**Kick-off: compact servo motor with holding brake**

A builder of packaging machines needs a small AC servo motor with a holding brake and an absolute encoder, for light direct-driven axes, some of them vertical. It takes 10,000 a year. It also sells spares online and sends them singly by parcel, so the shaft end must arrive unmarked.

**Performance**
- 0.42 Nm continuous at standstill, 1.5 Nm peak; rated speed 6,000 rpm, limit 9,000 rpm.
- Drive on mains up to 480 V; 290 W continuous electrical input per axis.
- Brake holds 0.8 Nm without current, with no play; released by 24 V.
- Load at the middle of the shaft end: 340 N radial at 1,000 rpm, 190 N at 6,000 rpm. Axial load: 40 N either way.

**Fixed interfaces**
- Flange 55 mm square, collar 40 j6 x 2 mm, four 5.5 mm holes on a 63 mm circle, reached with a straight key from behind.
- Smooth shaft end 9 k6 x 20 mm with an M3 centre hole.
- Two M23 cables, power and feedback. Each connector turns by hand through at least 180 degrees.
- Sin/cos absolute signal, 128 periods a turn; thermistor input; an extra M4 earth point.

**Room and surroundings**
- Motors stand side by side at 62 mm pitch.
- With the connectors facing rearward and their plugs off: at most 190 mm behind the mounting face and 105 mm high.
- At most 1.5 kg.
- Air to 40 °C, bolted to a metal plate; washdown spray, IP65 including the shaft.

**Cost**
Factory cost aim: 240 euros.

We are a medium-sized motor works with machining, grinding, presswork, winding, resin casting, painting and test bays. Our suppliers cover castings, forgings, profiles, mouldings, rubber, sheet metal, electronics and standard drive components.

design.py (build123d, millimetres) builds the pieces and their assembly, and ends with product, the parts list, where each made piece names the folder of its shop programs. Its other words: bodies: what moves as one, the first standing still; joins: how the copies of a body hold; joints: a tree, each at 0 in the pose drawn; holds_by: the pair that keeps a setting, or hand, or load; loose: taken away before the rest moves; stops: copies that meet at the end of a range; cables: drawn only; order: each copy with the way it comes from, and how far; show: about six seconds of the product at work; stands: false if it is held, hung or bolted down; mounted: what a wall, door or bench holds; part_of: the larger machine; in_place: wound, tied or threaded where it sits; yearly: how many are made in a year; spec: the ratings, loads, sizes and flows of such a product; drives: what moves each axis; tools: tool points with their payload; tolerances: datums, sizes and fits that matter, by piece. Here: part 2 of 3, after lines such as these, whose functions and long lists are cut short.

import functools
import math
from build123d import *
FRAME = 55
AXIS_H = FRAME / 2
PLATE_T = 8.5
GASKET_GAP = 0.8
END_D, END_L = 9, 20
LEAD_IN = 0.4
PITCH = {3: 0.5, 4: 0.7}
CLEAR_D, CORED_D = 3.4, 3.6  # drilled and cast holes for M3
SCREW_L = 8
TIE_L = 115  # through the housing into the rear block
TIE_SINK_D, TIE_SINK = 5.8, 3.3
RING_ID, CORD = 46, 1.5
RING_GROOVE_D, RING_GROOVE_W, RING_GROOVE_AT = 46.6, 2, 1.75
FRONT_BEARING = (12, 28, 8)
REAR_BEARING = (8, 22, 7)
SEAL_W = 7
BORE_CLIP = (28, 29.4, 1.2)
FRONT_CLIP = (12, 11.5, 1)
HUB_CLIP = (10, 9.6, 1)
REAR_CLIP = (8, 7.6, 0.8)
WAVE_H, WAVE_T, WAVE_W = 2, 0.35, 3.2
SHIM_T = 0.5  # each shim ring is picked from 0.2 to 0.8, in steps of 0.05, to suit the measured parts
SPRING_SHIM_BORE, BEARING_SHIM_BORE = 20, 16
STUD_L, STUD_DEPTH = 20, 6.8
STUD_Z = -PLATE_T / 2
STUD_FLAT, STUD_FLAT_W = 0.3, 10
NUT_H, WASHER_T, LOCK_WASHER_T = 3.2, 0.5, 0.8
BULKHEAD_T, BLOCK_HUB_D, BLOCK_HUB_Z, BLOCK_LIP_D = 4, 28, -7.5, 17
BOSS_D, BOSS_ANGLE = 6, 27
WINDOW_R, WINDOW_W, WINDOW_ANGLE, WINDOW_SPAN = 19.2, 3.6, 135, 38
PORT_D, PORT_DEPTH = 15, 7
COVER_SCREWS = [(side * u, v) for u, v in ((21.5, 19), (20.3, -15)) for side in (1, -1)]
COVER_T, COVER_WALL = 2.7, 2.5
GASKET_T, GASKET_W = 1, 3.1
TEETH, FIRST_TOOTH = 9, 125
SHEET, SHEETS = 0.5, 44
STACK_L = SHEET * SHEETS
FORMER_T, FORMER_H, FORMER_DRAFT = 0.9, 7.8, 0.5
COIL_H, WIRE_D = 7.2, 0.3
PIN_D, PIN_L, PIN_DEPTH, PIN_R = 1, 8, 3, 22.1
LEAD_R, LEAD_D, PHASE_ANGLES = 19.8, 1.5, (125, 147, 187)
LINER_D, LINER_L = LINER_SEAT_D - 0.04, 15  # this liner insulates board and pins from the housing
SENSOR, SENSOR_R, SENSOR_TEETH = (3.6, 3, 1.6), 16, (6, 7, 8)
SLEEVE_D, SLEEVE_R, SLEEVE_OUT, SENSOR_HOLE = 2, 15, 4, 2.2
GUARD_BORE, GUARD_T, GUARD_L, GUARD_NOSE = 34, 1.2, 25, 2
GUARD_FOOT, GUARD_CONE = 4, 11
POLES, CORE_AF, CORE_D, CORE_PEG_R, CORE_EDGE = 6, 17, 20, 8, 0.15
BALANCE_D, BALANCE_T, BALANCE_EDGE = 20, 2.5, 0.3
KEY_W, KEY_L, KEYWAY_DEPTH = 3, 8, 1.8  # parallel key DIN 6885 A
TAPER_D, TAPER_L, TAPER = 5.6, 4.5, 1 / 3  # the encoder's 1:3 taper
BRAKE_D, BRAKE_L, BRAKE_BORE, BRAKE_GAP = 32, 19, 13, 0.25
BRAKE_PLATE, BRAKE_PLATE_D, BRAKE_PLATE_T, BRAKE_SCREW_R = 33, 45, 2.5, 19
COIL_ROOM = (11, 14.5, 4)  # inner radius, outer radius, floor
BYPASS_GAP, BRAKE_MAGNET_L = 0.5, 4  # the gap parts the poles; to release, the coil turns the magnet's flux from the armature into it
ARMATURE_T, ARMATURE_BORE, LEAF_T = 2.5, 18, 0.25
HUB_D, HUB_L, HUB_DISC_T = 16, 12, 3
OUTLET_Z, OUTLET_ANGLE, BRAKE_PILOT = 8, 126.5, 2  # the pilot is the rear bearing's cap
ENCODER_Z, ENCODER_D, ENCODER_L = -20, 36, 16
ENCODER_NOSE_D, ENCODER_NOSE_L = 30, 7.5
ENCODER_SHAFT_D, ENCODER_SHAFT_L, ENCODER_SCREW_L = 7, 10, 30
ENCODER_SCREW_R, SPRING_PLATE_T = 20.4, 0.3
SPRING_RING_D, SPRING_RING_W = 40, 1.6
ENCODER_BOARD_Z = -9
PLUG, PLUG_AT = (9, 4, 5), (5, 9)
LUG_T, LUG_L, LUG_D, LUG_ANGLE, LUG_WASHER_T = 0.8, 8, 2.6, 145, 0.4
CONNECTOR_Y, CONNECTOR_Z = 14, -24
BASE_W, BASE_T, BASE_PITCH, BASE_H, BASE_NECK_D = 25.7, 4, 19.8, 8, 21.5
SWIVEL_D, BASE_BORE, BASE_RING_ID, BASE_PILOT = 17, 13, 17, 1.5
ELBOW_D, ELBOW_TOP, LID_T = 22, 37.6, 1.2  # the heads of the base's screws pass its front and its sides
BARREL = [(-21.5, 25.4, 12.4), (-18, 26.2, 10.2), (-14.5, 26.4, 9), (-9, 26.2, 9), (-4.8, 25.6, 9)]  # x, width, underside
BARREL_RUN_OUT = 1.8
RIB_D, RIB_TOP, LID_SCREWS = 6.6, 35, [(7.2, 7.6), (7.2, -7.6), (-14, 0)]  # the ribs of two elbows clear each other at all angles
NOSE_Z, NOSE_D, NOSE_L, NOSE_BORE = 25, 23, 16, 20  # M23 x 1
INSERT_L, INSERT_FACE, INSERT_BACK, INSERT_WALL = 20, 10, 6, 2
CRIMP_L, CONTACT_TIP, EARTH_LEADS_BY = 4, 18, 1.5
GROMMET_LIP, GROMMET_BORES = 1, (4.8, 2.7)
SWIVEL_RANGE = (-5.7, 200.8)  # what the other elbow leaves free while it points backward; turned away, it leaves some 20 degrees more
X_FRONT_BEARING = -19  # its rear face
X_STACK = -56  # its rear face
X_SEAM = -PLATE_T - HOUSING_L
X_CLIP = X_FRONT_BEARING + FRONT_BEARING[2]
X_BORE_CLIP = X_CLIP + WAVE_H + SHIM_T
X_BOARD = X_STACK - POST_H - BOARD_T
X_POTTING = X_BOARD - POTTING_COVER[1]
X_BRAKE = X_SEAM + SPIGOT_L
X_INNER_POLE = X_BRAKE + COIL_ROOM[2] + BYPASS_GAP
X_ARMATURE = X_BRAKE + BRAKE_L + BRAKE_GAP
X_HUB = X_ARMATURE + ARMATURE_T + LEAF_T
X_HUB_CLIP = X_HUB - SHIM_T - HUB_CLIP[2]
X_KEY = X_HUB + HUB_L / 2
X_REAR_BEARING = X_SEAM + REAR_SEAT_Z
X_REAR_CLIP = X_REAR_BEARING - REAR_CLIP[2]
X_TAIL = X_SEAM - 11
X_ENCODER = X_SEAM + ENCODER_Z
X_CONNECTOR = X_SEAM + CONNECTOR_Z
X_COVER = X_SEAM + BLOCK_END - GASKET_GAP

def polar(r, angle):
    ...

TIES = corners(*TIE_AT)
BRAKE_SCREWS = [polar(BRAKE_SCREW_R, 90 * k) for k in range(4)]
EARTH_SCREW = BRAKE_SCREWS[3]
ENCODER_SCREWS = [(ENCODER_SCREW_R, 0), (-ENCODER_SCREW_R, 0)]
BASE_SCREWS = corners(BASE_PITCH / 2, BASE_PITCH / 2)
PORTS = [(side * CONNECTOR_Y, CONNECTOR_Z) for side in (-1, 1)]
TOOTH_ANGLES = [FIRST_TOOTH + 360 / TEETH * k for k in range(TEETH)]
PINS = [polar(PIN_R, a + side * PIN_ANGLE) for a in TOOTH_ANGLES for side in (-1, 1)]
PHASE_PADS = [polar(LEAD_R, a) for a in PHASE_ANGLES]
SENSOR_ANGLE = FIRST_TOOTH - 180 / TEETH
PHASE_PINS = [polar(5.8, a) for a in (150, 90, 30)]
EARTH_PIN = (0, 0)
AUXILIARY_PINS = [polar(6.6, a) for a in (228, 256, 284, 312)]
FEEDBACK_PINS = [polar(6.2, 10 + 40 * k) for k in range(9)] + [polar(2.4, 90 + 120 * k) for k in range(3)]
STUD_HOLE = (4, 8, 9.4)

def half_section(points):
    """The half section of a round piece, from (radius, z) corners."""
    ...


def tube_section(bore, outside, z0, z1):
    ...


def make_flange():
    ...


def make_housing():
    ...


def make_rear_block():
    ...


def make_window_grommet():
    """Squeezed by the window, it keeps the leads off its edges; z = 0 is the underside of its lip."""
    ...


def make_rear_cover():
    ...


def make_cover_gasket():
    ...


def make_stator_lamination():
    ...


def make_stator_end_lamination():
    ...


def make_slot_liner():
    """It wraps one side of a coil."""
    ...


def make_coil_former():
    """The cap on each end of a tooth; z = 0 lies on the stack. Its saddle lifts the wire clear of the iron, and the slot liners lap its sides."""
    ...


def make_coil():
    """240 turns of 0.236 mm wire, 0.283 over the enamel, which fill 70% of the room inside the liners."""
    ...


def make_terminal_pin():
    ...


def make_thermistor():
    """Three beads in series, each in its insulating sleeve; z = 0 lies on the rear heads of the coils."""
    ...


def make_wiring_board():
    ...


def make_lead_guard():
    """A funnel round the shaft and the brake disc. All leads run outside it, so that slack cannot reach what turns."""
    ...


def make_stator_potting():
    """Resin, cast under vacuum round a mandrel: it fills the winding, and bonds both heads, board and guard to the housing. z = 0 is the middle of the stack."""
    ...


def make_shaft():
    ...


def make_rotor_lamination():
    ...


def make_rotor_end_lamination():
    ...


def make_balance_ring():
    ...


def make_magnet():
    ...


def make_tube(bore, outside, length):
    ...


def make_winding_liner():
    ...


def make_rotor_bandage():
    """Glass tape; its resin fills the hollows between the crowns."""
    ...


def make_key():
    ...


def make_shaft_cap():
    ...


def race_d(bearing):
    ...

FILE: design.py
def ball_track(bearing, play=0):
    bore, outside, width = bearing
    with BuildSketch(Plane.XZ) as track:
        with Locations(((bore + outside) / 4, width / 2)):
            Circle(round(0.15 * (outside - bore), 1) - play)
    return track.sketch


def make_inner_ring(bearing):
    with BuildPart() as ring:
        revolve(tube_section(bearing[0], race_d(bearing), 0, bearing[2]), Axis.Z)
        chamfer(ring.edges().filter_by(GeomType.CIRCLE).group_by(SortBy.RADIUS)[0], 0.3)
        revolve(ball_track(bearing), Axis.Z, mode=Mode.SUBTRACT)
    return ring.part


def make_outer_ring(bearing):
    _, outside, width = bearing
    with BuildPart() as ring:
        revolve(tube_section(race_d(bearing) + 0.06, outside, 0, width), Axis.Z)
        chamfer(ring.edges().filter_by(GeomType.CIRCLE).group_by(SortBy.RADIUS)[-1], 0.3)
        for z in (0, width - 0.3):  # the shields lie below the faces
            revolve(tube_section(0, outside - 3.6, z, z + 0.3), Axis.Z, mode=Mode.SUBTRACT)
        revolve(ball_track(bearing, 0.02), Axis.Z)
    return ring.part


def make_clip(clip):
    """A retaining ring to DIN 471 on a shaft, or DIN 472 in a bore, as it sits in its groove."""
    seat, groove, thickness = clip
    way, width = (1, 1.7) if groove < seat else (-1, 2.9)
    eye_r = seat / 2 + way * (1.4 if way > 0 else 2.2)
    with BuildPart() as ring:
        with BuildSketch():
            Circle(max(groove / 2, groove / 2 + way * width))
            Circle(min(groove / 2, groove / 2 + way * width), mode=Mode.SUBTRACT)
            eyes = [polar(eye_r, -90 + side * math.degrees(2.4 / eye_r)) for side in (-1, 1)]
            with Locations(*eyes):
                Circle(1.5)
                Circle(0.7, mode=Mode.SUBTRACT)
            Rectangle(1.4, 2 * seat, align=(Align.CENTER, Align.MAX), mode=Mode.SUBTRACT)
        extrude(amount=thickness)
    return ring.part


def make_wave_spring():
    rise = (WAVE_H + 0.1 - WAVE_T) / 2
    with BuildPart() as spring:
        with BuildLine(mode=Mode.PRIVATE):
            rims = [Spline(*[(*polar(r, a), rise * (1 - math.cos(math.radians(3 * a)))) for a in range(0, 360, 10)], periodic=True)
                    for r in (FRONT_BEARING[1] / 2 - 0.3 - WAVE_W, FRONT_BEARING[1] / 2 - 0.3)]
        add(Solid.extrude(Face.make_surface_from_curves(*[rim.edge() for rim in rims]), (0, 0, WAVE_T)))
    return spring.part


def make_spring_shim():
    return make_tube(SPRING_SHIM_BORE, FRONT_BEARING[1] - 0.1, SHIM_T)


def make_bearing_shim():
    return make_tube(BEARING_SHIM_BORE, REAR_BEARING[1] - 0.1, SHIM_T)


def make_shaft_seal():
    """Radial shaft seal DIN 3760, with its lip as it lies on the shaft; z = 0 is its outer face."""
    shaft, bore = FRONT_BEARING[0] / 2, FRONT_BEARING[1] / 2
    with BuildPart() as seal:
        revolve(half_section([(bore - 0.3, 0), (shaft + 3.6, 0), (shaft + 3.2, -0.5), (shaft + 1.4, -0.5), (shaft + 0.9, -2.5), (shaft - 0.02, -4.6), (shaft - 0.02, -5), (shaft + 0.9, -6),
                              (shaft + 2.4, -6), (shaft + 2.4, -2), (bore - 1.6, -2), (bore - 1.6, -SEAL_W), (bore - 0.4, -SEAL_W), (bore + 0.12, -SEAL_W + 1), (bore + 0.12, -0.3)]), Axis.Z)
    return seal.part


def make_o_ring(bore):
    with BuildPart() as ring:
        Torus((bore + CORD) / 2, CORD / 2)
    return ring.part


# ---------------------------------------------------------------- brake

def make_brake_body():
    """The outer pole, with its plate and pilot."""
    _, outer, floor = COIL_ROOM
    with BuildPart() as body:
        with BuildSketch():
            Rectangle(BRAKE_PLATE, BRAKE_PLATE, rotation=45)
            Circle(BRAKE_PLATE_D / 2, mode=Mode.INTERSECT)
            with Locations(*BRAKE_SCREWS):
                Circle(CLEAR_D / 2, mode=Mode.SUBTRACT)
        extrude(amount=BRAKE_PLATE_T)
        pilot = REAR_BEARING[1] / 2 - 0.02
        revolve(half_section([(0, -BRAKE_PILOT), (pilot - LEAD_IN, -BRAKE_PILOT), (pilot, LEAD_IN - BRAKE_PILOT), (pilot, 0), (BRAKE_D / 2, 0), (BRAKE_D / 2, BRAKE_L), (0, BRAKE_L)]), Axis.Z)
        revolve(tube_section(0, 2 * outer, floor, BRAKE_L), Axis.Z, mode=Mode.SUBTRACT)
        Hole(BRAKE_BORE / 2)
        with Locations(Rot(0, 0, OUTLET_ANGLE) * Pos(BRAKE_D / 2 - 1, 0, OUTLET_Z)):  # the leads' outlet
            Box(5.4, 3.4, 4, align=(Align.MIN, Align.CENTER, Align.MIN))
    return body.part


def make_brake_inner_pole():
    return make_tube(BRAKE_BORE, 2 * COIL_ROOM[0], BRAKE_L - COIL_ROOM[2] - BYPASS_GAP)


def make_brake_magnet():
    """NdFeB, magnetised radially and bonded between the poles."""
    return make_tube(2 * COIL_ROOM[0], 2 * COIL_ROOM[1], BRAKE_MAGNET_L)


def make_brake_coil():
    return make_tube(2 * COIL_ROOM[0], 2 * COIL_ROOM[1], BRAKE_L - COIL_ROOM[2] - BYPASS_GAP - BRAKE_MAGNET_L - 1)


def make_brake_armature():
    return make_tube(ARMATURE_BORE, BRAKE_D, ARMATURE_T)


def make_brake_leaf():
    return make_tube(ARMATURE_BORE + 2, BRAKE_D - 2, LEAF_T)


def make_brake_shim():
    return make_tube(HUB_CLIP[0] + 0.1, HUB_D, SHIM_T)


def make_brake_hub():
    bore = HUB_CLIP[0] / 2
    with BuildPart() as hub:
        revolve(half_section([(bore, 0), (BRAKE_D / 2, 0), (BRAKE_D / 2, HUB_DISC_T), (HUB_D / 2, HUB_DISC_T), (HUB_D / 2, HUB_L - LEAD_IN), (HUB_D / 2 - LEAD_IN, HUB_L),
                              (bore + 0.3, HUB_L), (bore, HUB_L - 0.3)]), Axis.Z)
        with BuildSketch():
            Rectangle(KEY_W, bore + KEY_W - KEYWAY_DEPTH + 0.2, align=(Align.CENTER, Align.MIN))
            with PolarLocations(12.5, 3, 30):  # room for the armature's rivets
                Circle(2)
        extrude(amount=HUB_L, mode=Mode.SUBTRACT)
        chamfer([e for e in hub.edges().filter_by(Axis.Y).group_by(Axis.Z)[-1] if abs(e.center().X) < KEY_W], 0.25)
    return hub.part


# ---------------------------------------------------------------- encoder

def make_encoder_body():
    with BuildPart() as body:
        revolve(half_section([(ENCODER_SHAFT_D / 2 + 0.03, 0), (ENCODER_NOSE_D / 2, 0), (ENCODER_NOSE_D / 2, ENCODER_NOSE_L - 1), (ENCODER_NOSE_D / 2 - 1, ENCODER_NOSE_L),
                              (ENCODER_SHAFT_D / 2 + 0.03, ENCODER_NOSE_L)]), Axis.Z)
    return body.part


def make_encoder_spring_plate():
    """Stiff against turning; the four free quarters of its ring let the encoder follow the shaft by 0.5 mm each way."""
    with BuildPart() as plate:
        with BuildSketch():
            Circle(SPRING_RING_D / 2)
            Circle(SPRING_RING_D / 2 - SPRING_RING_W, mode=Mode.SUBTRACT)
            Circle(ENCODER_D / 2 - 1)
            Rectangle(4, SPRING_RING_D - SPRING_RING_W)
            Circle(ENCODER_SHAFT_D, mode=Mode.SUBTRACT)
            with Locations(*ENCODER_SCREWS):
                Circle(BOSS_D / 2 - 0.2)
                Circle(1.6, mode=Mode.SUBTRACT)
        extrude(amount=-SPRING_PLATE_T)
    return plate.part


def make_encoder_cap():
    with BuildPart() as cap:
        revolve(half_section([(ENCODER_D / 2, -SPRING_PLATE_T), (ENCODER_D / 2, 1 - ENCODER_L), (ENCODER_D / 2 - 1, -ENCODER_L), (ENCODER_SHAFT_D / 2, -ENCODER_L),
                              (ENCODER_SHAFT_D / 2, 1.2 - ENCODER_L), (ENCODER_D / 2 - 2, 1.2 - ENCODER_L), (ENCODER_D / 2 - 2, -SPRING_PLATE_T)]), Axis.Z)
        with Locations(*ENCODER_SCREWS):
            Hole(BOSS_D / 2 + 0.2)
        with Locations((*PLUG_AT, -ENCODER_L)):
            Box(PLUG[0] + 0.4, PLUG[1] + 0.4, 4, mode=Mode.SUBTRACT)
    return cap.part


def make_encoder_board():
    """The reader board, with its chip and the keyed socket."""
    with BuildPart() as board:
        revolve(tube_section(ENCODER_SHAFT_D + 2, ENCODER_D - 4, 0, 1), Axis.Z)
        with Locations((0, -10, 1)):
            Box(7, 7, 1.2, align=(Align.CENTER, Align.CENTER, Align.MIN))
        with Locations(PLUG_AT):
            Box(PLUG[0] + 1.2, PLUG[1] + 1.2, 5, align=(Align.CENTER, Align.CENTER, Align.MAX))
        with Locations((*PLUG_AT, -2)):
            add(make_encoder_plug(PLUG[0] - 0.02), mode=Mode.SUBTRACT)
    return board.part


def make_encoder_plug(width=PLUG[0]):
    with BuildPart() as plug:
        with BuildSketch() as outline:
            Rectangle(width, PLUG[1])
            chamfer(outline.vertices().group_by(Axis.Y)[0], 1)
        extrude(amount=-PLUG[2])
    return plug.part


def make_encoder_shaft():
    """The taper, the hollow shaft and the code disc."""
    mouth, seated, r = X_TAIL - X_ENCODER, TAPER_L - 0.6, ENCODER_SHAFT_D / 2
    with BuildPart() as shaft:
        revolve(half_section([(1.6, mouth + seated), ((TAPER_D - TAPER * seated) / 2, mouth + seated), ((TAPER_D + TAPER) / 2, mouth - 1), (r, mouth - 1),
                              (r, -4.5), (13, -4.5), (13, -5.5), (r, -5.5), (r, -ENCODER_SHAFT_L), (1.6, -ENCODER_SHAFT_L)]), Axis.Z)
    return shaft.part


# ---------------------------------------------------------------- connectors

BARREL_END = BARREL[0][0]
SWIVEL_FLOOR = 2.5
LID_EAR_D = RIB_D - 1.2


def nose_plane(x):
    """Square to the nose; z points out of it and y upward."""
    return Plane(origin=(x, 0, NOSE_Z), x_dir=(0, -1, 0), z_dir=(-1, 0, 0))


def make_connector_base():
    with BuildPart() as base:
        with BuildSketch():
            RectangleRounded(BASE_W, BASE_W, 2.5)
        extrude(amount=BASE_T)
        fillet(base.edges().group_by(Axis.Z)[-1], 0.5)
        pilot = PORT_D / 2 - 0.05
        revolve(half_section([(0, -BASE_PILOT), (pilot - 0.3, -BASE_PILOT), (pilot, 0.3 - BASE_PILOT), (pilot, 0), (BASE_NECK_D / 2, 0), (BASE_NECK_D / 2, BASE_H), (0, BASE_H)]), Axis.Z)
        revolve(tube_section(0, SWIVEL_D + 0.06, SWIVEL_FLOOR, BASE_H), Axis.Z, mode=Mode.SUBTRACT)
        revolve(tube_section(BASE_RING_ID, BASE_RING_ID + 2 * RING_GROOVE_W, 0, 0.8 * CORD), Axis.Z, mode=Mode.SUBTRACT)
        Hole(BASE_BORE / 2)
        with Locations(*BASE_SCREWS):
            Hole(CLEAR_D / 2)
    return base.part


def make_grommet(bore):
    """It grips the leads in the base, so that only their free length in the elbow twists."""
    seat, lip, top = BASE_BORE / 2 + 0.2, -BASE_PILOT - GROMMET_LIP, SWIVEL_FLOOR - 0.5
    with BuildPart() as grommet:
        revolve(half_section([(bore / 2 + 1, lip), (seat + 0.6, lip), (seat + 0.6, -BASE_PILOT), (seat, -BASE_PILOT), (seat, top - 0.6), (seat - 0.6, top),
                              (bore / 2 + 0.6, top), (bore / 2, top - 0.6), (bore / 2, -BASE_PILOT)]), Axis.Z)
    return grommet.part


def barrel_outline(x, width, underside):
    top = ELBOW_TOP + 0.6
    with BuildSketch(Plane.YZ.offset(x)) as outline:
        with Locations((0, (underside + top) / 2)):
            RectangleRounded(width, top - underside, min(width / 2 - 0.3, 12.7 - (BARREL[0][2] - underside) * 0.6))
    return outline.sketch


def make_connector_elbow():
    x, _, underside = BARREL[-1]
    cheek = (x + BARREL_RUN_OUT, ELBOW_D - 0.2, underside + 1)
    with BuildPart() as elbow:
        loft([barrel_outline(*row) for row in BARREL])
        loft([barrel_outline(*row) for row in (BARREL[-1], cheek)], ruled=True)
        revolve(half_section([(0, SWIVEL_FLOOR), (SWIVEL_D / 2 - LEAD_IN, SWIVEL_FLOOR), (SWIVEL_D / 2, SWIVEL_FLOOR + LEAD_IN), (SWIVEL_D / 2, BASE_H), (BASE_NECK_D / 2 - 0.5, BASE_H),
                              (ELBOW_D / 2, BASE_H + 2), (ELBOW_D / 2, ELBOW_TOP - 0.6), (ELBOW_D / 2 - 0.6, ELBOW_TOP), (0, ELBOW_TOP)]), Axis.Z)
        # flat cheeks run from the barrel to the ribs
        with BuildSketch(Plane.XY.offset(BASE_H + 5)):
            with Locations((x, 0)):
                Rectangle(LID_SCREWS[0][0] - 1 - x, ELBOW_D + 0.2, align=(Align.MIN, Align.CENTER))
        extrude(amount=RIB_TOP - 2 - BASE_H - 5)
        for x, y in LID_SCREWS[:2]:
            rib = half_section([(0, BASE_H + 1.5), (1.8, BASE_H + 1.8), (RIB_D / 2, BASE_H + 4.5), (RIB_D / 2, RIB_TOP - 0.4), (RIB_D / 2 - 0.4, RIB_TOP), (0, RIB_TOP)])
            revolve(Pos(x, y) * rib, Axis((x, y, 0), (0, 0, 1)))
        split(bisect_by=Plane.XY.offset(ELBOW_TOP), keep=Keep.BOTTOM)
        with Locations(*[(x, y, RIB_TOP) for x, y in LID_SCREWS[:2]]):
            Cylinder(LID_EAR_D / 2, ELBOW_TOP, align=(Align.CENTER, Align.CENTER, Align.MIN), mode=Mode.SUBTRACT)
        revolve(half_section([(0, 0), (BASE_BORE / 2, 0), (BASE_BORE / 2, BASE_H + 1), (7.2, BASE_H + 4), (7.2, ELBOW_TOP), (0, ELBOW_TOP)]), Axis.Z, mode=Mode.SUBTRACT)
        with BuildSketch(nose_plane(0)):
            Circle(NOSE_BORE / 2 - 1)
        extrude(amount=-BARREL_END, mode=Mode.SUBTRACT)
        with BuildSketch(nose_plane(BARREL_END)):
            Circle(NOSE_BORE / 2)
        extrude(amount=NOSE_L - INSERT_L - 1, mode=Mode.SUBTRACT)
    return elbow.part


def make_connector_lid():
    """The lid with its two ears and three small screws."""
    with BuildPart() as lid:
        with BuildSketch():
            Circle(ELBOW_D / 2 - 0.8)
            RectangleRounded(LID_EAR_D / 2 - LID_SCREWS[2][0], 11, 3, align=(Align.MAX, Align.CENTER))
        extrude(amount=LID_T)
        chamfer(lid.edges().group_by(Axis.Z)[-1], 0.3)
        with BuildSketch(Plane.XY.offset(RIB_TOP - ELBOW_TOP)):
            with Locations(*LID_SCREWS[:2]):
                Circle(LID_EAR_D / 2)
        extrude(amount=ELBOW_TOP - RIB_TOP + LID_T)
        with BuildPart() as heads:
            with Locations(*[(x, y, LID_T) for x, y in LID_SCREWS]):
                Cylinder(2.2, 0.7, align=(Align.CENTER, Align.CENTER, Align.MIN))
            fillet(heads.edges().group_by(Axis.Z)[-1], 0.5)
        with BuildSketch(Plane.XY.offset(LID_T + 0.7)):
            with Locations(*LID_SCREWS):
                RegularPolygon(1, 6)
        extrude(amount=-1, mode=Mode.SUBTRACT)
    return lid.part


def make_connector_nose():
    """The plated nose, with its collar and M23 x 1 thread."""
    r = NOSE_D / 2
    with BuildPart() as nose:
        revolve(half_section([(NOSE_BORE / 2, 0), (r + 0.3, 0), (r + 0.3, 2), (r - 0.7, 2), (r - 0.7, 4), (r, 4.6), (r, NOSE_L - 3), (r - 0.6, NOSE_L - 2.4), (r - 0.6, NOSE_L - 0.3),
                              (r - 0.9, NOSE_L), (NOSE_BORE / 2, NOSE_L)]), Axis.Z)
    return nose.part


def make_insert(pins):
    """A contact carrier with a shroud and its coding rib. Each contact lies in a chamber of its own, and only its pin shows; pins: diameter and places."""
    with BuildPart() as insert:
        revolve(tube_section(0, NOSE_BORE, 0, INSERT_L), Axis.Z)
        revolve(tube_section(0, NOSE_BORE - 2.2, -INSERT_BACK, 0), Axis.Z)
        with BuildSketch(Plane.XY.offset(INSERT_FACE)):
            Circle(NOSE_BORE / 2 - 1)
            with Locations((0, NOSE_BORE / 2 - 1)):
                Rectangle(2, 2, mode=Mode.SUBTRACT)
        extrude(amount=INSERT_L, mode=Mode.SUBTRACT)
        for d, places in pins:
            with Locations((0, 0, -INSERT_BACK)), Locations(*places):
                Cylinder(d / 2 + 0.5, INSERT_BACK + INSERT_FACE - INSERT_WALL, align=(Align.CENTER, Align.CENTER, Align.MIN), mode=Mode.SUBTRACT)
                Hole(d / 2 + 0.05)
    return insert.part


def make_power_insert():
    return make_insert([(2, [*PHASE_PINS, EARTH_PIN]), (1, AUXILIARY_PINS)])


def make_feedback_insert():
    return make_insert([(1, FEEDBACK_PINS)])


def make_contact(d, tip=CONTACT_TIP):
    """A crimp contact; z = 0 is the shoulder of the insert."""
    neck = INSERT_FACE - INSERT_WALL
    with BuildPart() as contact:
        revolve(half_section([(0, -CRIMP_L), (d / 2 + 0.3, -CRIMP_L), (d / 2 + 0.3, 0), (d / 2 + 0.51, 0.3), (d / 2 + 0.51, neck), (d / 2, neck), (d / 2, tip - d / 2), (d / 4, tip), (0, tip)]), Axis.Z)
    return contact.part


# ---------------------------------------------------------------- fasteners

def make_screw(length):
    """Socket cap screw M3."""
    with BuildPart() as screw:
        revolve(half_section([(0, -length), (1.15, -length), (1.5, 0.35 - length), (1.5, 0), (2.75, 0), (2.75, 2.7), (2.45, 3), (0, 3)]), Axis.Z)
        with BuildSketch(Plane.XY.offset(3)):
            RegularPolygon(1.25, 6, major_radius=False)
        extrude(amount=-1.6, mode=Mode.SUBTRACT)
    return screw.part


def make_earth_stud():
    with BuildPart() as stud:
        revolve(half_section([(0, -STUD_L), (1.55, -STUD_L), (2, 0.45 - STUD_L), (2, -0.3), (1.7, 0), (0, 0)]), Axis.Z)
    return stud.part


def make_earth_nut():
    with BuildPart() as nut:
        with BuildSketch():
            RegularPolygon(3.5, 6, major_radius=False)
        extrude(amount=NUT_H)
        revolve(half_section([(2, 0), (3.45, 0), (4.1, 0.45), (4.1, NUT_H - 0.45), (3.45, NUT_H), (2, NUT_H)]), Axis.Z, mode=Mode.INTERSECT)
    return nut.part


def make_earth_washer():
    return make_tube(4.3, 8, WASHER_T)


def make_lock_washer():
    with BuildPart() as washer:
        revolve(tube_section(4.1, 7.6, 0, LOCK_WASHER_T), Axis.Z, 352)
    return washer.part


def make_lug_washer():
    return make_tube(3.2, 6, LUG_WASHER_T)


def make_earth_lug():
    with BuildPart() as lug:
        with BuildSketch():
            Circle(2.75)
            Rectangle(LUG_L / 2 + 1, LUG_D - 0.6, align=(Align.MIN, Align.CENTER))
            Circle(1.6, mode=Mode.SUBTRACT)
        extrude(amount=LUG_T)
        with BuildSketch(Plane.YZ.offset(LUG_L / 2)):
            with Locations((0, LUG_D / 2 + 0.1)):
                Circle(LUG_D / 2)
        extrude(amount=LUG_L / 2)
    return lug.part


# ---------------------------------------------------------------- places

def at(x, turn=0):
    """On the axis at station x, facing the shaft end."""
    return Plane(origin=(x, 0, AXIS_H), x_dir=(0, 1, 0), z_dir=(1, 0, 0)).location * Rot(0, 0, turn)


FLIP = Rot(180, 0, 0)
STUD = Pos(STUD_Z, 0, FRAME - STUD_FLAT)
SWIVELS = [Pos(X_CONNECTOR, y, FRAME) for y, _ in PORTS]
INSERTS = [swivel * nose_plane(BARREL_END - NOSE_L + INSERT_L + 1).location for swivel in SWIVELS]
EARTH_LUG = at(X_SEAM + BLOCK_HUB_Z) * Pos(EARTH_SCREW) * Rot(0, 0, LUG_ANGLE) * FLIP

if __name__ == "__main__":
    screw, tie_screw, lamination, end_lamination, former = make_screw(SCREW_L), make_screw(TIE_L), make_stator_lamination(), make_stator_end_lamination(), make_coil_former()
    coil, pin, core_sheet, magnet, balance_ring = make_coil(), make_terminal_pin(), make_rotor_lamination(), make_magnet(), make_balance_ring()
    base, elbow, lid, nose = make_connector_base(), make_connector_elbow(), make_connector_lid(), make_connector_nose()
    housing_ring, base_ring, nut, washer = make_o_ring(RING_ID), make_o_ring(BASE_RING_ID), make_earth_nut(), make_earth_washer()
    power_contact, signal_contact, shim, slot_liner = make_contact(2), make_contact(1), make_brake_shim(), make_slot_liner()
    ring_at = RING_GROOVE_AT + RING_GROOVE_W / 2
    assembly = Compound(children=[
        at(0) * make_flange(),  # Flange-1
        at(X_SEAM) * make_housing(),  # Housing-1
        at(X_SEAM) * make_rear_block(),  # Rear block-1
        at(X_COVER + (GASKET_GAP - GASKET_T) / 2) * make_cover_gasket(),  # Cover gasket-1
        at(X_COVER) * make_rear_cover(),  # Rear cover-1
        *[at(x) * housing_ring for x in (-PLATE_T - ring_at, X_SEAM + ring_at)],  # Housing O-ring
        *[at(-TIE_SINK) * Pos(p) * tie_screw for p in TIES],  # Tie screw
        *[at(X_COVER - COVER_T) * Pos(p) * FLIP * screw for p in COVER_SCREWS],  # Cover screw, thread lock
        *[at(X_STACK + SHEET * k, a) * lamination for a in TOOTH_ANGLES for k in range(SHEETS - 1)],  # Stator lamination
        *[at(X_STACK + STACK_L - SHEET, a) * end_lamination for a in TOOTH_ANGLES],  # Stator end lamination
        *[place * former for a in TOOTH_ANGLES for place in (at(X_STACK + STACK_L, a), at(X_STACK, a) * FLIP)],  # Coil former
        *[at(X_STACK + STACK_L / 2, a) * side * slot_liner for a in TOOTH_ANGLES for side in (Pos(), FLIP)],  # Slot liner
        *[at(X_STACK + STACK_L / 2, a) * coil for a in TOOTH_ANGLES],  # Stator coil
        *[at(X_STACK - FORMER_H + PIN_DEPTH - PIN_L) * Pos(p) * pin for p in PINS],  # Terminal pin
        at(X_STACK - COIL_H) * make_thermistor(),  # Thermistor-1
        at(X_BOARD) * make_wiring_board(),  # Wiring board-1
        at(X_STACK - LINER_L) * make_winding_liner(),  # Winding liner-1
        at(X_BOARD) * make_lead_guard(),  # Lead guard-1
        at(X_STACK + STACK_L / 2) * make_stator_potting(),  # Stator potting-1
        at(X_BRAKE) * make_window_grommet(),  # Window grommet-1
        at(0) * make_shaft(),  # Shaft-1
        *[at(x) * balance_ring for x in (X_STACK + STACK_L, X_STACK - BALANCE_T)],  # Balance ring
        *[at(X_STACK + SHEET * k) * core_sheet for k in range(SHEETS - 1)],  # Rotor lamination
        at(X_STACK + STACK_L - SHEET) * make_rotor_end_lamination(),  # Rotor end lamination-1
        *[at(X_STACK, 360 / POLES * k) * magnet for k in range(POLES)],  # Rotor magnet
        at(X_STACK) * make_rotor_bandage(),  # Rotor bandage-1
        at(X_FRONT_BEARING) * make_inner_ring(FRONT_BEARING),  # Front bearing inner ring-1
        at(X_FRONT_BEARING) * make_outer_ring(FRONT_BEARING),  # Front bearing outer ring-1
        at(X_CLIP - 0.05) * make_wave_spring(),  # Wave spring-1
        at(X_CLIP + WAVE_H) * make_spring_shim(),  # Spring shim-1
        at(X_BORE_CLIP) * make_clip(BORE_CLIP),  # Bore retaining ring-1
        at(X_CLIP) * make_clip(FRONT_CLIP),  # Shaft retaining ring-1
        at(0) * make_shaft_seal(),  # Shaft seal-1
        at(X_REAR_BEARING) * make_inner_ring(REAR_BEARING),  # Rear bearing inner ring-1
        at(X_REAR_BEARING) * make_outer_ring(REAR_BEARING),  # Rear bearing outer ring-1
        at(X_REAR_BEARING + REAR_BEARING[2]) * make_bearing_shim(),  # Bearing shim-1
        at(X_REAR_CLIP) * make_clip(REAR_CLIP),  # Rear retaining ring-1
        at(X_BRAKE) * make_brake_body(),  # Brake body-1
        at(X_INNER_POLE) * make_brake_inner_pole(),  # Brake inner pole-1
        at(X_INNER_POLE) * make_brake_magnet(),  # Brake magnet-1
        at(X_INNER_POLE + BRAKE_MAGNET_L) * make_brake_coil(),  # Brake coil-1
        *[at(X_BRAKE + BRAKE_PLATE_T) * Pos(p) * screw for p in BRAKE_SCREWS],  # Brake screw, thread lock
        at(X_ARMATURE) * make_brake_armature(),  # Brake armature-1
        at(X_HUB - LEAF_T) * make_brake_leaf(),  # Brake leaf-1
        at(X_HUB) * make_brake_hub(),  # Brake hub-1
        at(X_KEY) * Pos(0, HUB_CLIP[0] / 2 - KEYWAY_DEPTH) * make_key(),  # Key-1
        *[at(x) * shim for x in (X_HUB + HUB_L, X_HUB - SHIM_T)],  # Brake shim
        at(X_HUB_CLIP) * make_clip(HUB_CLIP),  # Hub retaining ring-1
        at(X_ENCODER) * make_encoder_body(),  # Encoder body-1
        at(X_ENCODER) * make_encoder_spring_plate(),  # Encoder spring plate-1
        at(X_ENCODER) * make_encoder_cap(),  # Encoder cap-1
        at(X_ENCODER + ENCODER_BOARD_Z) * make_encoder_board(),  # Encoder board-1
        at(X_ENCODER) * make_encoder_shaft(),  # Encoder shaft-1
        at(X_ENCODER + ENCODER_BOARD_Z - 2) * Pos(PLUG_AT) * make_encoder_plug(),  # Encoder plug-1
        at(X_ENCODER - ENCODER_SHAFT_L) * FLIP * make_screw(ENCODER_SCREW_L),  # Encoder centre screw, thread lock-1
        *[at(X_ENCODER - SPRING_PLATE_T) * Pos(p) * FLIP * screw for p in ENCODER_SCREWS],  # Encoder screw, thread lock

        EARTH_LUG * make_earth_lug(),  # Earth lug-1
        EARTH_LUG * Pos(0, 0, LUG_T) * make_lug_washer(),  # Earth lug washer-1
        EARTH_LUG * Pos(0, 0, LUG_T + LUG_WASHER_T) * make_screw(6),  # Earth screw-1
        *[swivel * Pos(0, 0, 0.4 * CORD) * base_ring for swivel in SWIVELS],  # Connector O-ring
        *[swivel * base for swivel in SWIVELS],  # Connector base
        SWIVELS[0] * make_grommet(GROMMET_BORES[0]),  # Power lead grommet-1
        SWIVELS[1] * make_grommet(GROMMET_BORES[1]),  # Feedback lead grommet-1
        *[swivel * Pos(*p, BASE_T) * screw for swivel in SWIVELS for p in BASE_SCREWS],  # Connector screw, thread lock
        *[swivel * elbow for swivel in SWIVELS],  # Connector elbow
        *[swivel * Pos(0, 0, ELBOW_TOP) * lid for swivel in SWIVELS],  # Connector lid
        *[swivel * nose_plane(BARREL_END).location * nose for swivel in SWIVELS],  # Connector nose
        INSERTS[0] * make_power_insert(),  # Power insert-1
        INSERTS[1] * make_feedback_insert(),  # Feedback insert-1
        *[INSERTS[0] * Pos(p) * power_contact for p in PHASE_PINS],  # Power contact
        INSERTS[0] * Pos(EARTH_PIN) * make_contact(2, CONTACT_TIP + EARTH_LEADS_BY),  # Earth contact-1
        *[insert * Pos(p) * signal_contact for insert, pins in zip(INSERTS, (AUXILIARY_PINS, FEEDBACK_PINS)) for p in pins],  # Signal contact
        STUD * Pos(0, 0, STUD_L - STUD_DEPTH) * make_earth_stud(),  # Earth stud-1
        *[STUD * Pos(0, 0, up) * nut for up in (0, NUT_H + 2 * WASHER_T + LOCK_WASHER_T)],  # Earth nut
        *[STUD * Pos(0, 0, NUT_H + k * WASHER_T) * washer for k in range(2)],  # Earth washer
        STUD * Pos(0, 0, NUT_H + 2 * WASHER_T) * make_lock_washer(),  # Earth lock washer-1
        at(0) * make_shaft_cap(),  # Shaft cap-1
    ])


# ---------------------------------------------------------------- wiring

FORWARD, BACK, UP, DOWN = [1, 0, 0], [-1, 0, 0], [0, 0, 1], [0, 0, -1]


def point(x, u, v):
    return [round(x, 2), round(u, 2), round(AXIS_H + v, 2)]


def through_bulkhead(angle):
    """Past the brake and through the window in the rear block; it rises from the end of the bearing hub, to pass clear of the encoder's spring ring."""
    return [["frame", point(x, *polar(WINDOW_R, angle)), BACK] for x in (X_BRAKE + 4, X_SEAM + BLOCK_HUB_Z)]


def past_brake(start, angle):
    """Out of the resin at the angle start, and along the outside of the lead guard."""
    beside, sweep = X_BOARD - GUARD_CONE - 3, (angle - start) / GUARD_L
    return [["frame", point(beside, *polar(LEAD_R + 0.5, (start + angle) / 2)), [-1, *polar(LEAD_R * math.radians(2 * sweep), (start + angle) / 2 + 90)]],
            ["frame", point(X_BOARD - GUARD_L, *polar(WINDOW_R + 0.3, angle)), BACK], *through_bulkhead(angle)]


def phase_lead(k, angle):
    return [["frame", point(x, *PHASE_PADS[k]), BACK] for x in (X_BOARD, X_POTTING)] + past_brake(PHASE_ANGLES[k], angle)


def sensor_lead(side, angle):
    return [["frame", point(X_BOARD - SLEEVE_OUT, *polar(SLEEVE_R, SENSOR_ANGLE + side * 1.6)), [-1, *polar(0.7, SENSOR_ANGLE)]], *past_brake(SENSOR_ANGLE + side * 1.6, angle)]


def to_contact(side, seat, pin):
    """Up through grommet and swivel, and back to the crimp of a contact; seat: its place in the bundle."""
    body, y = ("power elbow", "feedback elbow")[side], PORTS[side][0]
    chamber = [[body, [round(c, 2) for c in (INSERTS[side] * Pos(*pin, -z)).position], BACK] for z in (INSERT_BACK, CRIMP_L)]
    return [["frame", point(X_CONNECTOR + seat[0], y + seat[1], AXIS_H - BASE_PILOT - 0.5), UP], [body, point(X_CONNECTOR + seat[0], y + seat[1], AXIS_H + BASE_H + 1), UP], *chamber]


def lead(d, colour, through):
    return {"d": d, "finish": f"{colour} plastic", "through": through}


def brake_lead(side):
    angle = OUTLET_ANGLE + side * 2.3
    return [["frame", point(X_BRAKE + OUTLET_Z, *polar(WINDOW_R, angle)), BACK], *through_bulkhead(angle)]


def earth_lead():
    """From its terminal, up between the bearing hub and the encoder."""
    crimp, hub = (EARTH_LUG * Pos(LUG_L, 0, LUG_D / 2)).position, X_SEAM + BLOCK_HUB_Z
    return [["frame", [round(c, 2) for c in crimp], [0, *polar(1, LUG_ANGLE)]], ["frame", point(hub - 2, -12, 0), UP], ["frame", point(hub - 5, -11.5, 13), [-1, 0, 1]]]


def encoder_lead(k):
    row, column = divmod(k, 4)
    u, v = PLUG_AT[0] + 2 * (column - 1.5), PLUG_AT[1] + 0.8 - 1.6 * row
    back, top = X_ENCODER + ENCODER_BOARD_Z - 2 - PLUG[2], 19 + 1.2 * row
    seat = polar(0.95 if k else 0, 360 / 7 * k)
    return [["frame", point(back, u, v), BACK], ["frame", point(back - (top - v) / 2, u + 2, (top + v) / 2), [0, 0.4, 1]], ["frame", point(back, u + 4, top), [1, 0.3, 0]],
            ["frame", point(X_CONNECTOR - 6, CONNECTOR_Y + column - 3, top), FORWARD], *to_contact(1, seat, FEEDBACK_PINS[(7, 6, 5, 4, 0, 1, 2, 3)[k]])]


def copies(piece, count, first=1):
    return [f"{piece}-{k}" for k in range(first, first + count)]


def put(names, way, travel):
    return {"put": names if isinstance(names, list) else [names], "from": way, "travel": travel}


def stack(tooth):
    return copies("Stator lamination", SHEETS - 1, tooth * (SHEETS - 1) + 1) + [f"Stator end lamination-{tooth + 1}"]


def tooth_steps(k):
    first, *rest = stack(k)
    return {"group": f"tooth {k + 1}", "steps": [
        {"put": [first]}, *[put(sheet, FORWARD, 3) for sheet in rest],
        put(f"Coil former-{2 * k + 1}", FORWARD, 15), put(f"Coil former-{2 * k + 2}", BACK, 15),
        put(copies("Terminal pin", 2, 2 * k + 1), BACK, 8),
        *[put(f"Slot liner-{2 * k + n}", [0, *polar(1, TOOTH_ANGLES[k] + turn)], 10) for n, turn in ((1, 90), (2, -90))],
        {"put": [f"Stator coil-{k + 1}"], "in_place": "wound"}]}


def bought(name, finish, material=None, grams=None, **more):
    return {"bought": name, "finish": finish, **({"material": material} if material else {}), **({"grams": grams} if grams else {}), **more}


BRAKE = "permanent-magnet holding brake 24 V 10 W 0.8 N m, magnet body"
BRAKE_ROTOR = "permanent-magnet holding brake 0.8 N m, hub with armature"
ENCODER = "absolute sin/cos encoder, 36 mm, 128 periods, 7 to 12 V, taper 1:3"
RECEPTACLE = "M23 angled receptacle housing with friction swivel, 630 V, IP67"
BLACK = "#141416 paint"
CORE = copies("Rotor lamination", SHEETS - 1) + ["Rotor end lamination-1"]
MAGNETS = copies("Rotor magnet", POLES)
BRAKE_FIELD = ["Brake body-1", "Brake inner pole-1", "Brake magnet-1", "Brake coil-1"]
BRAKE_DISC = ["Brake hub-1", "Brake leaf-1", "Brake armature-1"]
ELBOWS = [[f"Connector {part}-{k}" for part in ("elbow", "lid", "nose")] for k in (1, 2)]
GROMMETS = ["Power lead grommet-1", "Feedback lead grommet-1"]
CARRIERS = ["Power insert-1", "Feedback insert-1"]
CONTACTS = [copies("Power contact", 3) + ["Earth contact-1"] + copies("Signal contact", 4), copies("Signal contact", 12, 5)]

product = {
    "name": "AC servo motor, frame 55, with holding brake and absolute encoder",
    "yearly": 10000,
    "pieces": {
        "Flange": {"folder": "flange", "material": "aluminium A380", "finish": "aluminium",
                   "threads": [{"male": False, "d": 4, "pitch": PITCH[4], "from": [0, AXIS_H - STUD_FLAT, STUD_Z], "to": [0, AXIS_H - STUD_FLAT - STUD_HOLE[1], STUD_Z]}]},
        "Housing": {"folder": "housing", "material": "aluminium 6063-T6", "finish": BLACK},
        "Rear block": {"folder": "rear_block", "material": "aluminium A380", "finish": BLACK},
        "Rear cover": {"folder": "rear_cover", "material": "aluminium A380", "finish": BLACK},
        "Cover gasket": {"folder": "cover_gasket", "material": "rubber NBR", "finish": "black rubber"},
        "Stator lamination": {"folder": "stator_lamination", "material": "electrical steel M400-50A", "finish": "steel"},
        "Stator end lamination": {"folder": "stator_end_lamination", "material": "electrical steel M400-50A", "finish": "steel"},
        "Coil former": {"folder": "coil_former", "material": "PBT-GF30 V0", "finish": "#e6dfc8 plastic"},
        "Lead guard": {"folder": "lead_guard", "material": "PBT-GF30 V0", "finish": "#e6dfc8 plastic"},
        "Window grommet": {"folder": "window_grommet", "material": "silicone", "finish": "#b5452f rubber"},
        "Wiring board": {"folder": "wiring_board", "material": "FR4", "finish": "#1f6b3a plastic"},
        "Shaft": {"folder": "shaft", "material": "steel C45", "finish": "steel"},
        "Rotor lamination": {"folder": "rotor_lamination", "material": "electrical steel M400-50A", "finish": "steel"},
        "Rotor end lamination": {"folder": "rotor_end_lamination", "material": "electrical steel M400-50A", "finish": "steel"},
        "Balance ring": {"folder": "balance_ring", "material": "brass C360", "finish": "brass"},
        "Shaft cap": {"folder": "shaft_cap", "material": "TPE", "finish": "#fbe22c plastic"},
        "Stator coil": bought("enamelled copper wire 0.236, grade 2, class H, 240 turns, 7.3 ohm", "copper", "copper", 7.3),
        "Slot liner": bought("slot insulation tape of aramid and polyester laminate, 28 x 0.25, class F", "#efe9d2 plastic", grams=0.2),
        "Stator potting": bought("heat-conducting epoxy potting resin, 1 W/mK, class F", "#7a4a2b plastic", grams=32),
        "Terminal pin": bought("knurled and tinned terminal pin 1 x 8", "tin", "brass"),
        "Winding liner": bought("insulating sleeve of aramid and polyester laminate, 48 x 15 x 0.25, class F", "#efe9d2 plastic", grams=0.7),
        "Thermistor": bought("triple PTC winding thermistor 130 C, DIN 44082, in reinforced insulation for 4 kV", "#3a62b0 plastic", grams=0.6),
        "Rotor magnet": bought("NdFeB loaf magnet N38UH 22 x 8.6 x 2.9, crown R8", "nickel", grams=3.5),
        "Rotor bandage": bought("glass fibre and epoxy banding tape", "#c9b56a plastic", grams=2),
        # Both bearings are ordered with two shields, grease for 140 C and clearance C3, which their k5 journals do not use up.
        "Front bearing inner ring": bought("BEARING 6001", "steel"),
        "Front bearing outer ring": bought("BEARING 6001", "steel"),
        "Rear bearing inner ring": bought("BEARING 608", "steel"),
        "Rear bearing outer ring": bought("BEARING 608", "steel"),
        "Bore retaining ring": bought("circlip DIN 472 28 x 1.2", "blackened steel", "spring steel", flexible=True),
        "Shaft retaining ring": bought("circlip DIN 471 12 x 1", "blackened steel", "spring steel", flexible=True),
        "Hub retaining ring": bought("circlip DIN 471 10 x 1", "blackened steel", "spring steel", flexible=True),
        "Rear retaining ring": bought("circlip DIN 471 8 x 0.8", "blackened steel", "spring steel", flexible=True),
        "Wave spring": bought("wave spring washer for a 28 mm bearing, 3.3 free, 68 N at 2", "blackened steel", "spring steel", flexible=True),
        "Spring shim": bought("shim ring DIN 988 20 x 28", "steel", "steel"),
        "Bearing shim": bought("shim ring DIN 988 16 x 22", "steel", "steel"),
        "Shaft seal": bought("radial shaft seal DIN 3760 12 x 28 x 7, FKM", "#3b2a2a rubber", "rubber FKM", 5),
        "Housing O-ring": bought(f"ORING {RING_ID}x{CORD}", "black rubber", "rubber FKM"),
        "Connector O-ring": bought(f"ORING {BASE_RING_ID}x{CORD}", "black rubber"),
        "Key": bought("parallel key DIN 6885 A 3 x 3 x 8", "steel", "steel C45"),
        # Magnet body and hub are sold together as one brake.
        "Brake body": bought(BRAKE, "zinc steel", "steel", 47),
        "Brake inner pole": bought(BRAKE, "zinc steel", "steel", 28),
        "Brake magnet": bought(BRAKE, "dark grey paint", grams=8.4),
        "Brake coil": bought(BRAKE, "copper", "copper", 16),
        "Brake shim": bought("shim ring DIN 988 10 x 16", "steel", "steel"),
        "Brake hub": bought(BRAKE_ROTOR, "aluminium", "aluminium", 8.5),
        "Brake leaf": bought(BRAKE_ROTOR, "blackened steel", "steel", 0.8),
        "Brake armature": bought(BRAKE_ROTOR, "steel", "steel", 10.8),
        "Encoder body": bought(ENCODER, "aluminium", "aluminium", 35),
        "Encoder spring plate": bought(ENCODER, "stainless steel", "stainless steel", 2.5),
        "Encoder cap": bought(ENCODER, "#4a4f58 plastic", grams=8),
        "Encoder board": bought(ENCODER, "#1f6b3a plastic", grams=5),
        "Encoder shaft": bought(ENCODER, "stainless steel", "stainless steel", 6),
        "Encoder plug": bought("keyed plug, 8 ways, 2 mm pitch", "white plastic", grams=0.5),
        "Connector base": bought(RECEPTACLE, BLACK, "zinc", 15),
        "Connector elbow": bought(RECEPTACLE, BLACK, "zinc", 65),
        "Connector lid": bought(RECEPTACLE, BLACK, "zinc", 5),
        "Connector nose": bought(RECEPTACLE, "nickel", "zinc", 10),
        "Power lead grommet": bought(f"rubber cable grommet for a {BASE_BORE} mm hole, bore {GROMMET_BORES[0]}", "black rubber", "rubber NBR"),
        "Feedback lead grommet": bought(f"rubber cable grommet for a {BASE_BORE} mm hole, bore {GROMMET_BORES[1]}", "black rubber", "rubber NBR"),
        "Power insert": bought("M23 power insert, 8 ways, 630 V", "#a3372f plastic", "PA6-GF30 V0", 4.5),
        "Feedback insert": bought("M23 signal insert, 12 ways", "#b9b48c plastic", "PA6-GF30 V0", 4.5),
        "Power contact": bought("gold-plated crimp pin 2 mm, 30 A", "gold", "brass"),
        "Earth contact": bought("gold-plated crimp pin 2 mm, 30 A, leading", "gold", "brass"),
        "Signal contact": bought("gold-plated crimp pin 1 mm, 7 A", "gold", "brass"),
        "Tie screw": bought(f"long socket cap screw M3 x {TIE_L}, class 10.9", "zinc steel", "steel",
                            threads=[{"male": True, "d": 3, "pitch": PITCH[3], "from": [0, 0, 18 - TIE_L], "to": [0, 0, -TIE_L]}]),
        "Cover screw, thread lock": bought(f"ISO4762 M3x{SCREW_L}", "zinc steel"),
        "Brake screw, thread lock": bought(f"ISO4762 M3x{SCREW_L}", "zinc steel"),
        "Encoder screw, thread lock": bought(f"ISO4762 M3x{SCREW_L}", "zinc steel"),
        "Connector screw, thread lock": bought(f"ISO4762 M3x{SCREW_L}", "blackened steel"),
        "Encoder centre screw, thread lock": bought(f"ISO4762 M3x{ENCODER_SCREW_L}", "zinc steel"),
        "Earth screw": bought("ISO4762 M3x6", "zinc steel"),
        "Earth lug": bought("crimp ring terminal M3 for the earth lead", "tin", "copper"),
        "Earth lug washer": bought("serrated lock washer DIN 6798 A M3", "zinc steel", "spring steel"),
        "Earth stud": bought(f"ROD M4x{STUD_L}", "zinc steel"),
        "Earth nut": bought("ISO4032 M4", "zinc steel"),
        "Earth washer": bought("small washer ISO 7092 M4", "zinc steel", "steel"),
        "Earth lock washer": bought("spring lock washer DIN 128 M4", "zinc steel", "spring steel"),
    },
    "bodies": {
        "frame": ["Housing-1"],
        "rotor": ["Shaft-1", *CORE, *MAGNETS, *copies("Balance ring", 2), "Rotor bandage-1", "Front bearing inner ring-1", "Rear bearing inner ring-1", "Shaft retaining ring-1",
                  "Rear retaining ring-1", "Key-1", *BRAKE_DISC, *copies("Brake shim", 2), "Hub retaining ring-1", "Encoder shaft-1", "Encoder centre screw, thread lock-1"],
        "power elbow": [*ELBOWS[0], CARRIERS[0], *CONTACTS[0]],
        "feedback elbow": [*ELBOWS[1], CARRIERS[1], *CONTACTS[1]],
        "cap": ["Shaft cap-1"],
    },
    "joins": [
        *[[a, b, "weld"] for k in range(TEETH) for a, b in zip(stack(k), stack(k)[1:])],
        *[[stack(k)[SHEETS // 2], stack((k + 1) % TEETH)[SHEETS // 2], "weld"] for k in range(TEETH)],
        *[[sheet, "Housing-1", "glue"] for k in range(TEETH) for sheet in stack(k)[::SHEETS - 1]],
        *[[f"Stator coil-{k // 2 + 1}", f"Coil former-{k + 1}", "linked"] for k in range(2 * TEETH)],
        *[[f"Terminal pin-{k + 1}", other, how] for k in range(2 * TEETH)
          for other, how in ((f"Coil former-{k // 2 * 2 + 2}", "press"), (f"Stator coil-{k // 2 + 1}", "solder"), ("Wiring board-1", "solder"))],
        *[[f"Slot liner-{k + 1}", f"Stator coil-{k // 2 + 1}", "linked"] for k in range(2 * TEETH)],
        *[["Thermistor-1", f"Stator coil-{k + 1}", "glue"] for k in SENSOR_TEETH],
        ["Lead guard-1", "Wiring board-1", "glue"],
        *[["Stator potting-1", piece, "glue"] for piece in ("Housing-1", "Wiring board-1", "Lead guard-1", *copies("Stator coil", TEETH))],
        *[[a, b, "press"] for a, b in zip(CORE, CORE[1:])],
        *[[piece, "Shaft-1", "press"] for piece in (*CORE, *copies("Balance ring", 2), "Front bearing inner ring-1", "Rear bearing inner ring-1", "Brake hub-1")],
        *[[magnet, other, "glue"] for magnet in MAGNETS for other in (*CORE[::SHEETS // 2], "Rotor bandage-1")],
        ["Winding liner-1", "Housing-1", "glue"],
        ["Window grommet-1", "Rear block-1", "press"],
        ["Shaft seal-1", "Flange-1", "press"],
        *[[grommet, f"Connector base-{k}", "press"] for k, grommet in enumerate(GROMMETS, 1)],
        ["Encoder plug-1", "Encoder board-1", "press"],
        *[[carrier, elbow[2], "press"] for carrier, elbow in zip(CARRIERS, ELBOWS)],
        *[[contact, carrier, "press"] for carrier, contacts in zip(CARRIERS, CONTACTS) for contact in contacts],
    ],
    "joints": [
        {"name": "shaft", "type": "hinge", "on": "frame", "moves": "rotor", "at": point(0, 0, 0), "axis": FORWARD},
        {"name": "power swivel", "type": "hinge", "on": "frame", "moves": "power elbow", "at": [X_CONNECTOR, -CONNECTOR_Y, FRAME], "axis": UP, "range": list(SWIVEL_RANGE),
         "holds_by": ["Connector base-1", "Connector elbow-1"]},
        {"name": "feedback swivel", "type": "hinge", "on": "frame", "moves": "feedback elbow", "at": [X_CONNECTOR, CONNECTOR_Y, FRAME], "axis": DOWN, "range": list(SWIVEL_RANGE),
         "holds_by": ["Connector base-2", "Connector elbow-2"]},
        {"name": "cap", "type": "slide", "on": "rotor", "moves": "cap", "at": point(0, 0, 0), "axis": FORWARD, "range": [0, 2 * END_L], "loose": True,
         "holds_by": ["Shaft cap-1", "Shaft-1"]},
    ],
    "stops": [{"joint": joint, "at": end, "between": copies("Connector elbow", 2)} for joint in ("power swivel", "feedback swivel") for end in SWIVEL_RANGE],
    # 0.58 N m/A: 0.42 N m at 0.73 A, 1.5 N m at 2.9 A; rated at 6,000 rpm and limited to 9,000.
    "drives": [{"joint": "shaft", "by": ["Stator coil-1", "Rotor magnet-1"], "rated": 0.42, "peak": 1.5, "speed": 54000, "brake": True}],
    "tools": [{"on": "Shaft-1", "at": point(END_L / 2, 0, 0), "payload_kg": 19}],  # 190 N across the shaft at 6,000 rpm
    # Supply rails, all from the servo drive in its cabinet:
    #   three phases, to 480 V, 0.73 A lasting and 2.9 A peak: power connector, leads U, V, W of 0.5 mm2, wiring board, nine coils in star
    #   earth: power connector, green and yellow lead, ring terminal on its own screw in the rear block; a second stud on the flange
    #   brake, 24 V 0.42 A from the drive's brake output: power connector, red and blue leads, brake coil
    #   thermistor, one bead in each phase, to the drive's PTC input: power connector, two white leads
    #   encoder, 7 to 12 V 60 mA, with sine, cosine and RS-485 pairs to the drive's feedback input: feedback connector, eight leads, keyed plug
    # Every lead that goes to the power connector is insulated for 600 V, and ends in a crimped contact that latches in the keyed insert.
    # Fuses, overcurrent trip and stop circuit are the drive's: it takes off the torque and the brake voltage, and the brake closes.
    "cables": [
        lead(LEAD_D, "#202020", phase_lead(0, 137) + to_contact(0, (0.8, 0.8), PHASE_PINS[0])),
        lead(LEAD_D, "#6b4226", phase_lead(1, 145) + to_contact(0, (-0.8, -0.8), PHASE_PINS[1])),
        lead(LEAD_D, "#8a8a8a", phase_lead(2, 153) + to_contact(0, (0.8, -0.8), PHASE_PINS[2])),
        lead(LEAD_D, "#8fbf26", earth_lead() + to_contact(0, (-0.8, 0.8), EARTH_PIN)),
        lead(1.1, "#c0281e", brake_lead(-1) + to_contact(0, (0, 1.85), AUXILIARY_PINS[0])),
        lead(1.1, "#2456b0", brake_lead(1) + to_contact(0, (1.85, 0), AUXILIARY_PINS[1])),
        lead(0.8, "#f0f0f0", sensor_lead(-1, 116) + to_contact(0, (-1.85, 0), AUXILIARY_PINS[2])),
        lead(0.8, "#f0f0f0", sensor_lead(1, 119) + to_contact(0, (0, -1.85), AUXILIARY_PINS[3])),
        *[lead(0.8, colour, encoder_lead(k)) for k, colour in enumerate(("#c0281e", "#2456b0", "#f0f0f0", "#6b4226", "#e58fb0", "#202020", "#8a8a8a", "#2f8f46"))],
    ],
    "order": [
        *[tooth_steps(k) for k in range(TEETH)],
        {"group": "stator", "steps": [{"put": ["@tooth 1"]}, *[put(f"@tooth {k + 1}", FORWARD, 45) for k in range(1, TEETH)],
                                      put("Thermistor-1", BACK, 12), put("Wiring board-1", BACK, 12), put("Lead guard-1", BACK, 10)]},
        {"group": "core", "steps": [{"put": CORE[:1]}, *[put(sheet, FORWARD, 3) for sheet in CORE[1:]]]},  # the die stacks and locks it
        {"group": "rotor", "steps": [{"put": ["Shaft-1"]}, *[put(piece, BACK, 95) for piece in ("Balance ring-1", "@core", "Balance ring-2")],
                                     *[put(magnet, [0, *polar(1, 360 / POLES * k)], 10) for k, magnet in enumerate(MAGNETS)],
                                     {"put": ["Rotor bandage-1"], "in_place": "wound"},
                                     # Once it is balanced, the front bearing is pressed on by its inner ring, with the shoulder of the rear journal on a sleeve anvil.
                                     put(["Front bearing inner ring-1", "Front bearing outer ring-1"], FORWARD, 45), put("Shaft retaining ring-1", FORWARD, 35),
                                     # This shim sets the brake's gap: it is picked from the gauged depths of shaft, hub and rear end. The key keeps it on.
                                     put("Brake shim-1", BACK, 55), put("Key-1", UP, 10)]},
        {"group": "rear end", "steps": [{"put": ["Rear block-1"]}, put(["Rear bearing inner ring-1", "Rear bearing outer ring-1"], FORWARD, 15), put("Bearing shim-1", FORWARD, 10),
                                        put("Window grommet-1", FORWARD, 10), put(BRAKE_FIELD, FORWARD, 10), put(copies("Brake screw, thread lock", 4), FORWARD, 30), put("Housing O-ring-2", FORWARD, 30),
                                        put("Earth lug-1", BACK, 40), put("Earth lug washer-1", BACK, 40), put("Earth screw-1", BACK, 45)]},
        {"group": "front end", "steps": [{"put": ["Flange-1"]}, put("Housing O-ring-1", BACK, 15)]},
        {"group": "wound housing", "steps": [{"put": ["Housing-1"]}, put("Winding liner-1", FORWARD, 70), put("@stator", FORWARD, 90), {"put": ["Stator potting-1"], "in_place": "poured"}]},
        # The motor is built up on its rotor, which stands tail up with its shaft end in a collet. The collet keeps the magnets off the stator,
        # and is the anvil for brake hub and rear bearing, so that no press force passes through the balls. The flange rests on a ring round the collet.
        {"put": ["@rotor"]},
        put("@front end", BACK, 130),
        put("@wound housing", BACK, 120),
        put(BRAKE_DISC, BACK, 55), put("Brake shim-2", BACK, 45), put("Hub retaining ring-1", BACK, 45),  # the hub is warmed and shrunk on
        # A sleeve through the open rear of the block presses the bearing on by its inner ring; the leads are drawn through their grommet meanwhile.
        put("@rear end", BACK, 45),
        put("Rear retaining ring-1", BACK, 40),
        put(copies("Tie screw", 4), FORWARD, TIE_L + 10),
        *[put(piece, FORWARD, 35) for piece in ("Wave spring-1", "Spring shim-1", "Bore retaining ring-1")],
        put([f"Encoder {part}-1" for part in ("body", "spring plate", "cap", "board", "shaft")], BACK, 40),
        put("Encoder centre screw, thread lock-1", BACK, 45),
        put(copies("Encoder screw, thread lock", 2), BACK, 35),
        put("Encoder plug-1", BACK, 15),
        put(copies("Connector O-ring", 2), UP, 10),
        *[{"group": f"receptacle {k}", "steps": [{"put": [f"Connector base-{k}", *ELBOWS[k - 1]]}, put(grommet, DOWN, 10)]} for k, grommet in enumerate(GROMMETS, 1)],
        *[put(f"@receptacle {k}", UP, 10) for k in (1, 2)],
        # Swivelled outward by 45 degrees, an elbow uncovers three of its screws, and by 135 degrees the fourth.
        put(copies("Connector screw, thread lock", 8), UP, 45),
        *[{"group": carrier, "steps": [{"put": [carrier]}, put(contacts, FORWARD, 25)]} for carrier, contacts in zip(CARRIERS, CONTACTS)],
        *[put(f"@{carrier}", BACK, 30) for carrier in CARRIERS],
        put("Cover gasket-1", BACK, 10),
        put("Rear cover-1", BACK, 10),
        put(copies("Cover screw, thread lock", 4), BACK, 15),
        put("Shaft seal-1", FORWARD, 30),
        *[put(piece, UP, 20) for piece in ("Earth stud-1", "Earth nut-1", "Earth washer-1", "Earth washer-2", "Earth lock washer-1", "Earth nut-2")],
        put("Shaft cap-1", FORWARD, 25),
    ],
    "show": [
        {"move": {"cap": 2 * END_L}, "seconds": 0.8},
        {"move": {"power swivel": 180}, "seconds": 1},
        {"move": {"feedback swivel": 180}, "seconds": 1},
        {"move": {"shaft": 1080}, "seconds": 2, "steady": True},
        {"move": {"shaft": 900}, "seconds": 0.6},
        {"move": {"shaft": 990}, "seconds": 0.6},
    ],
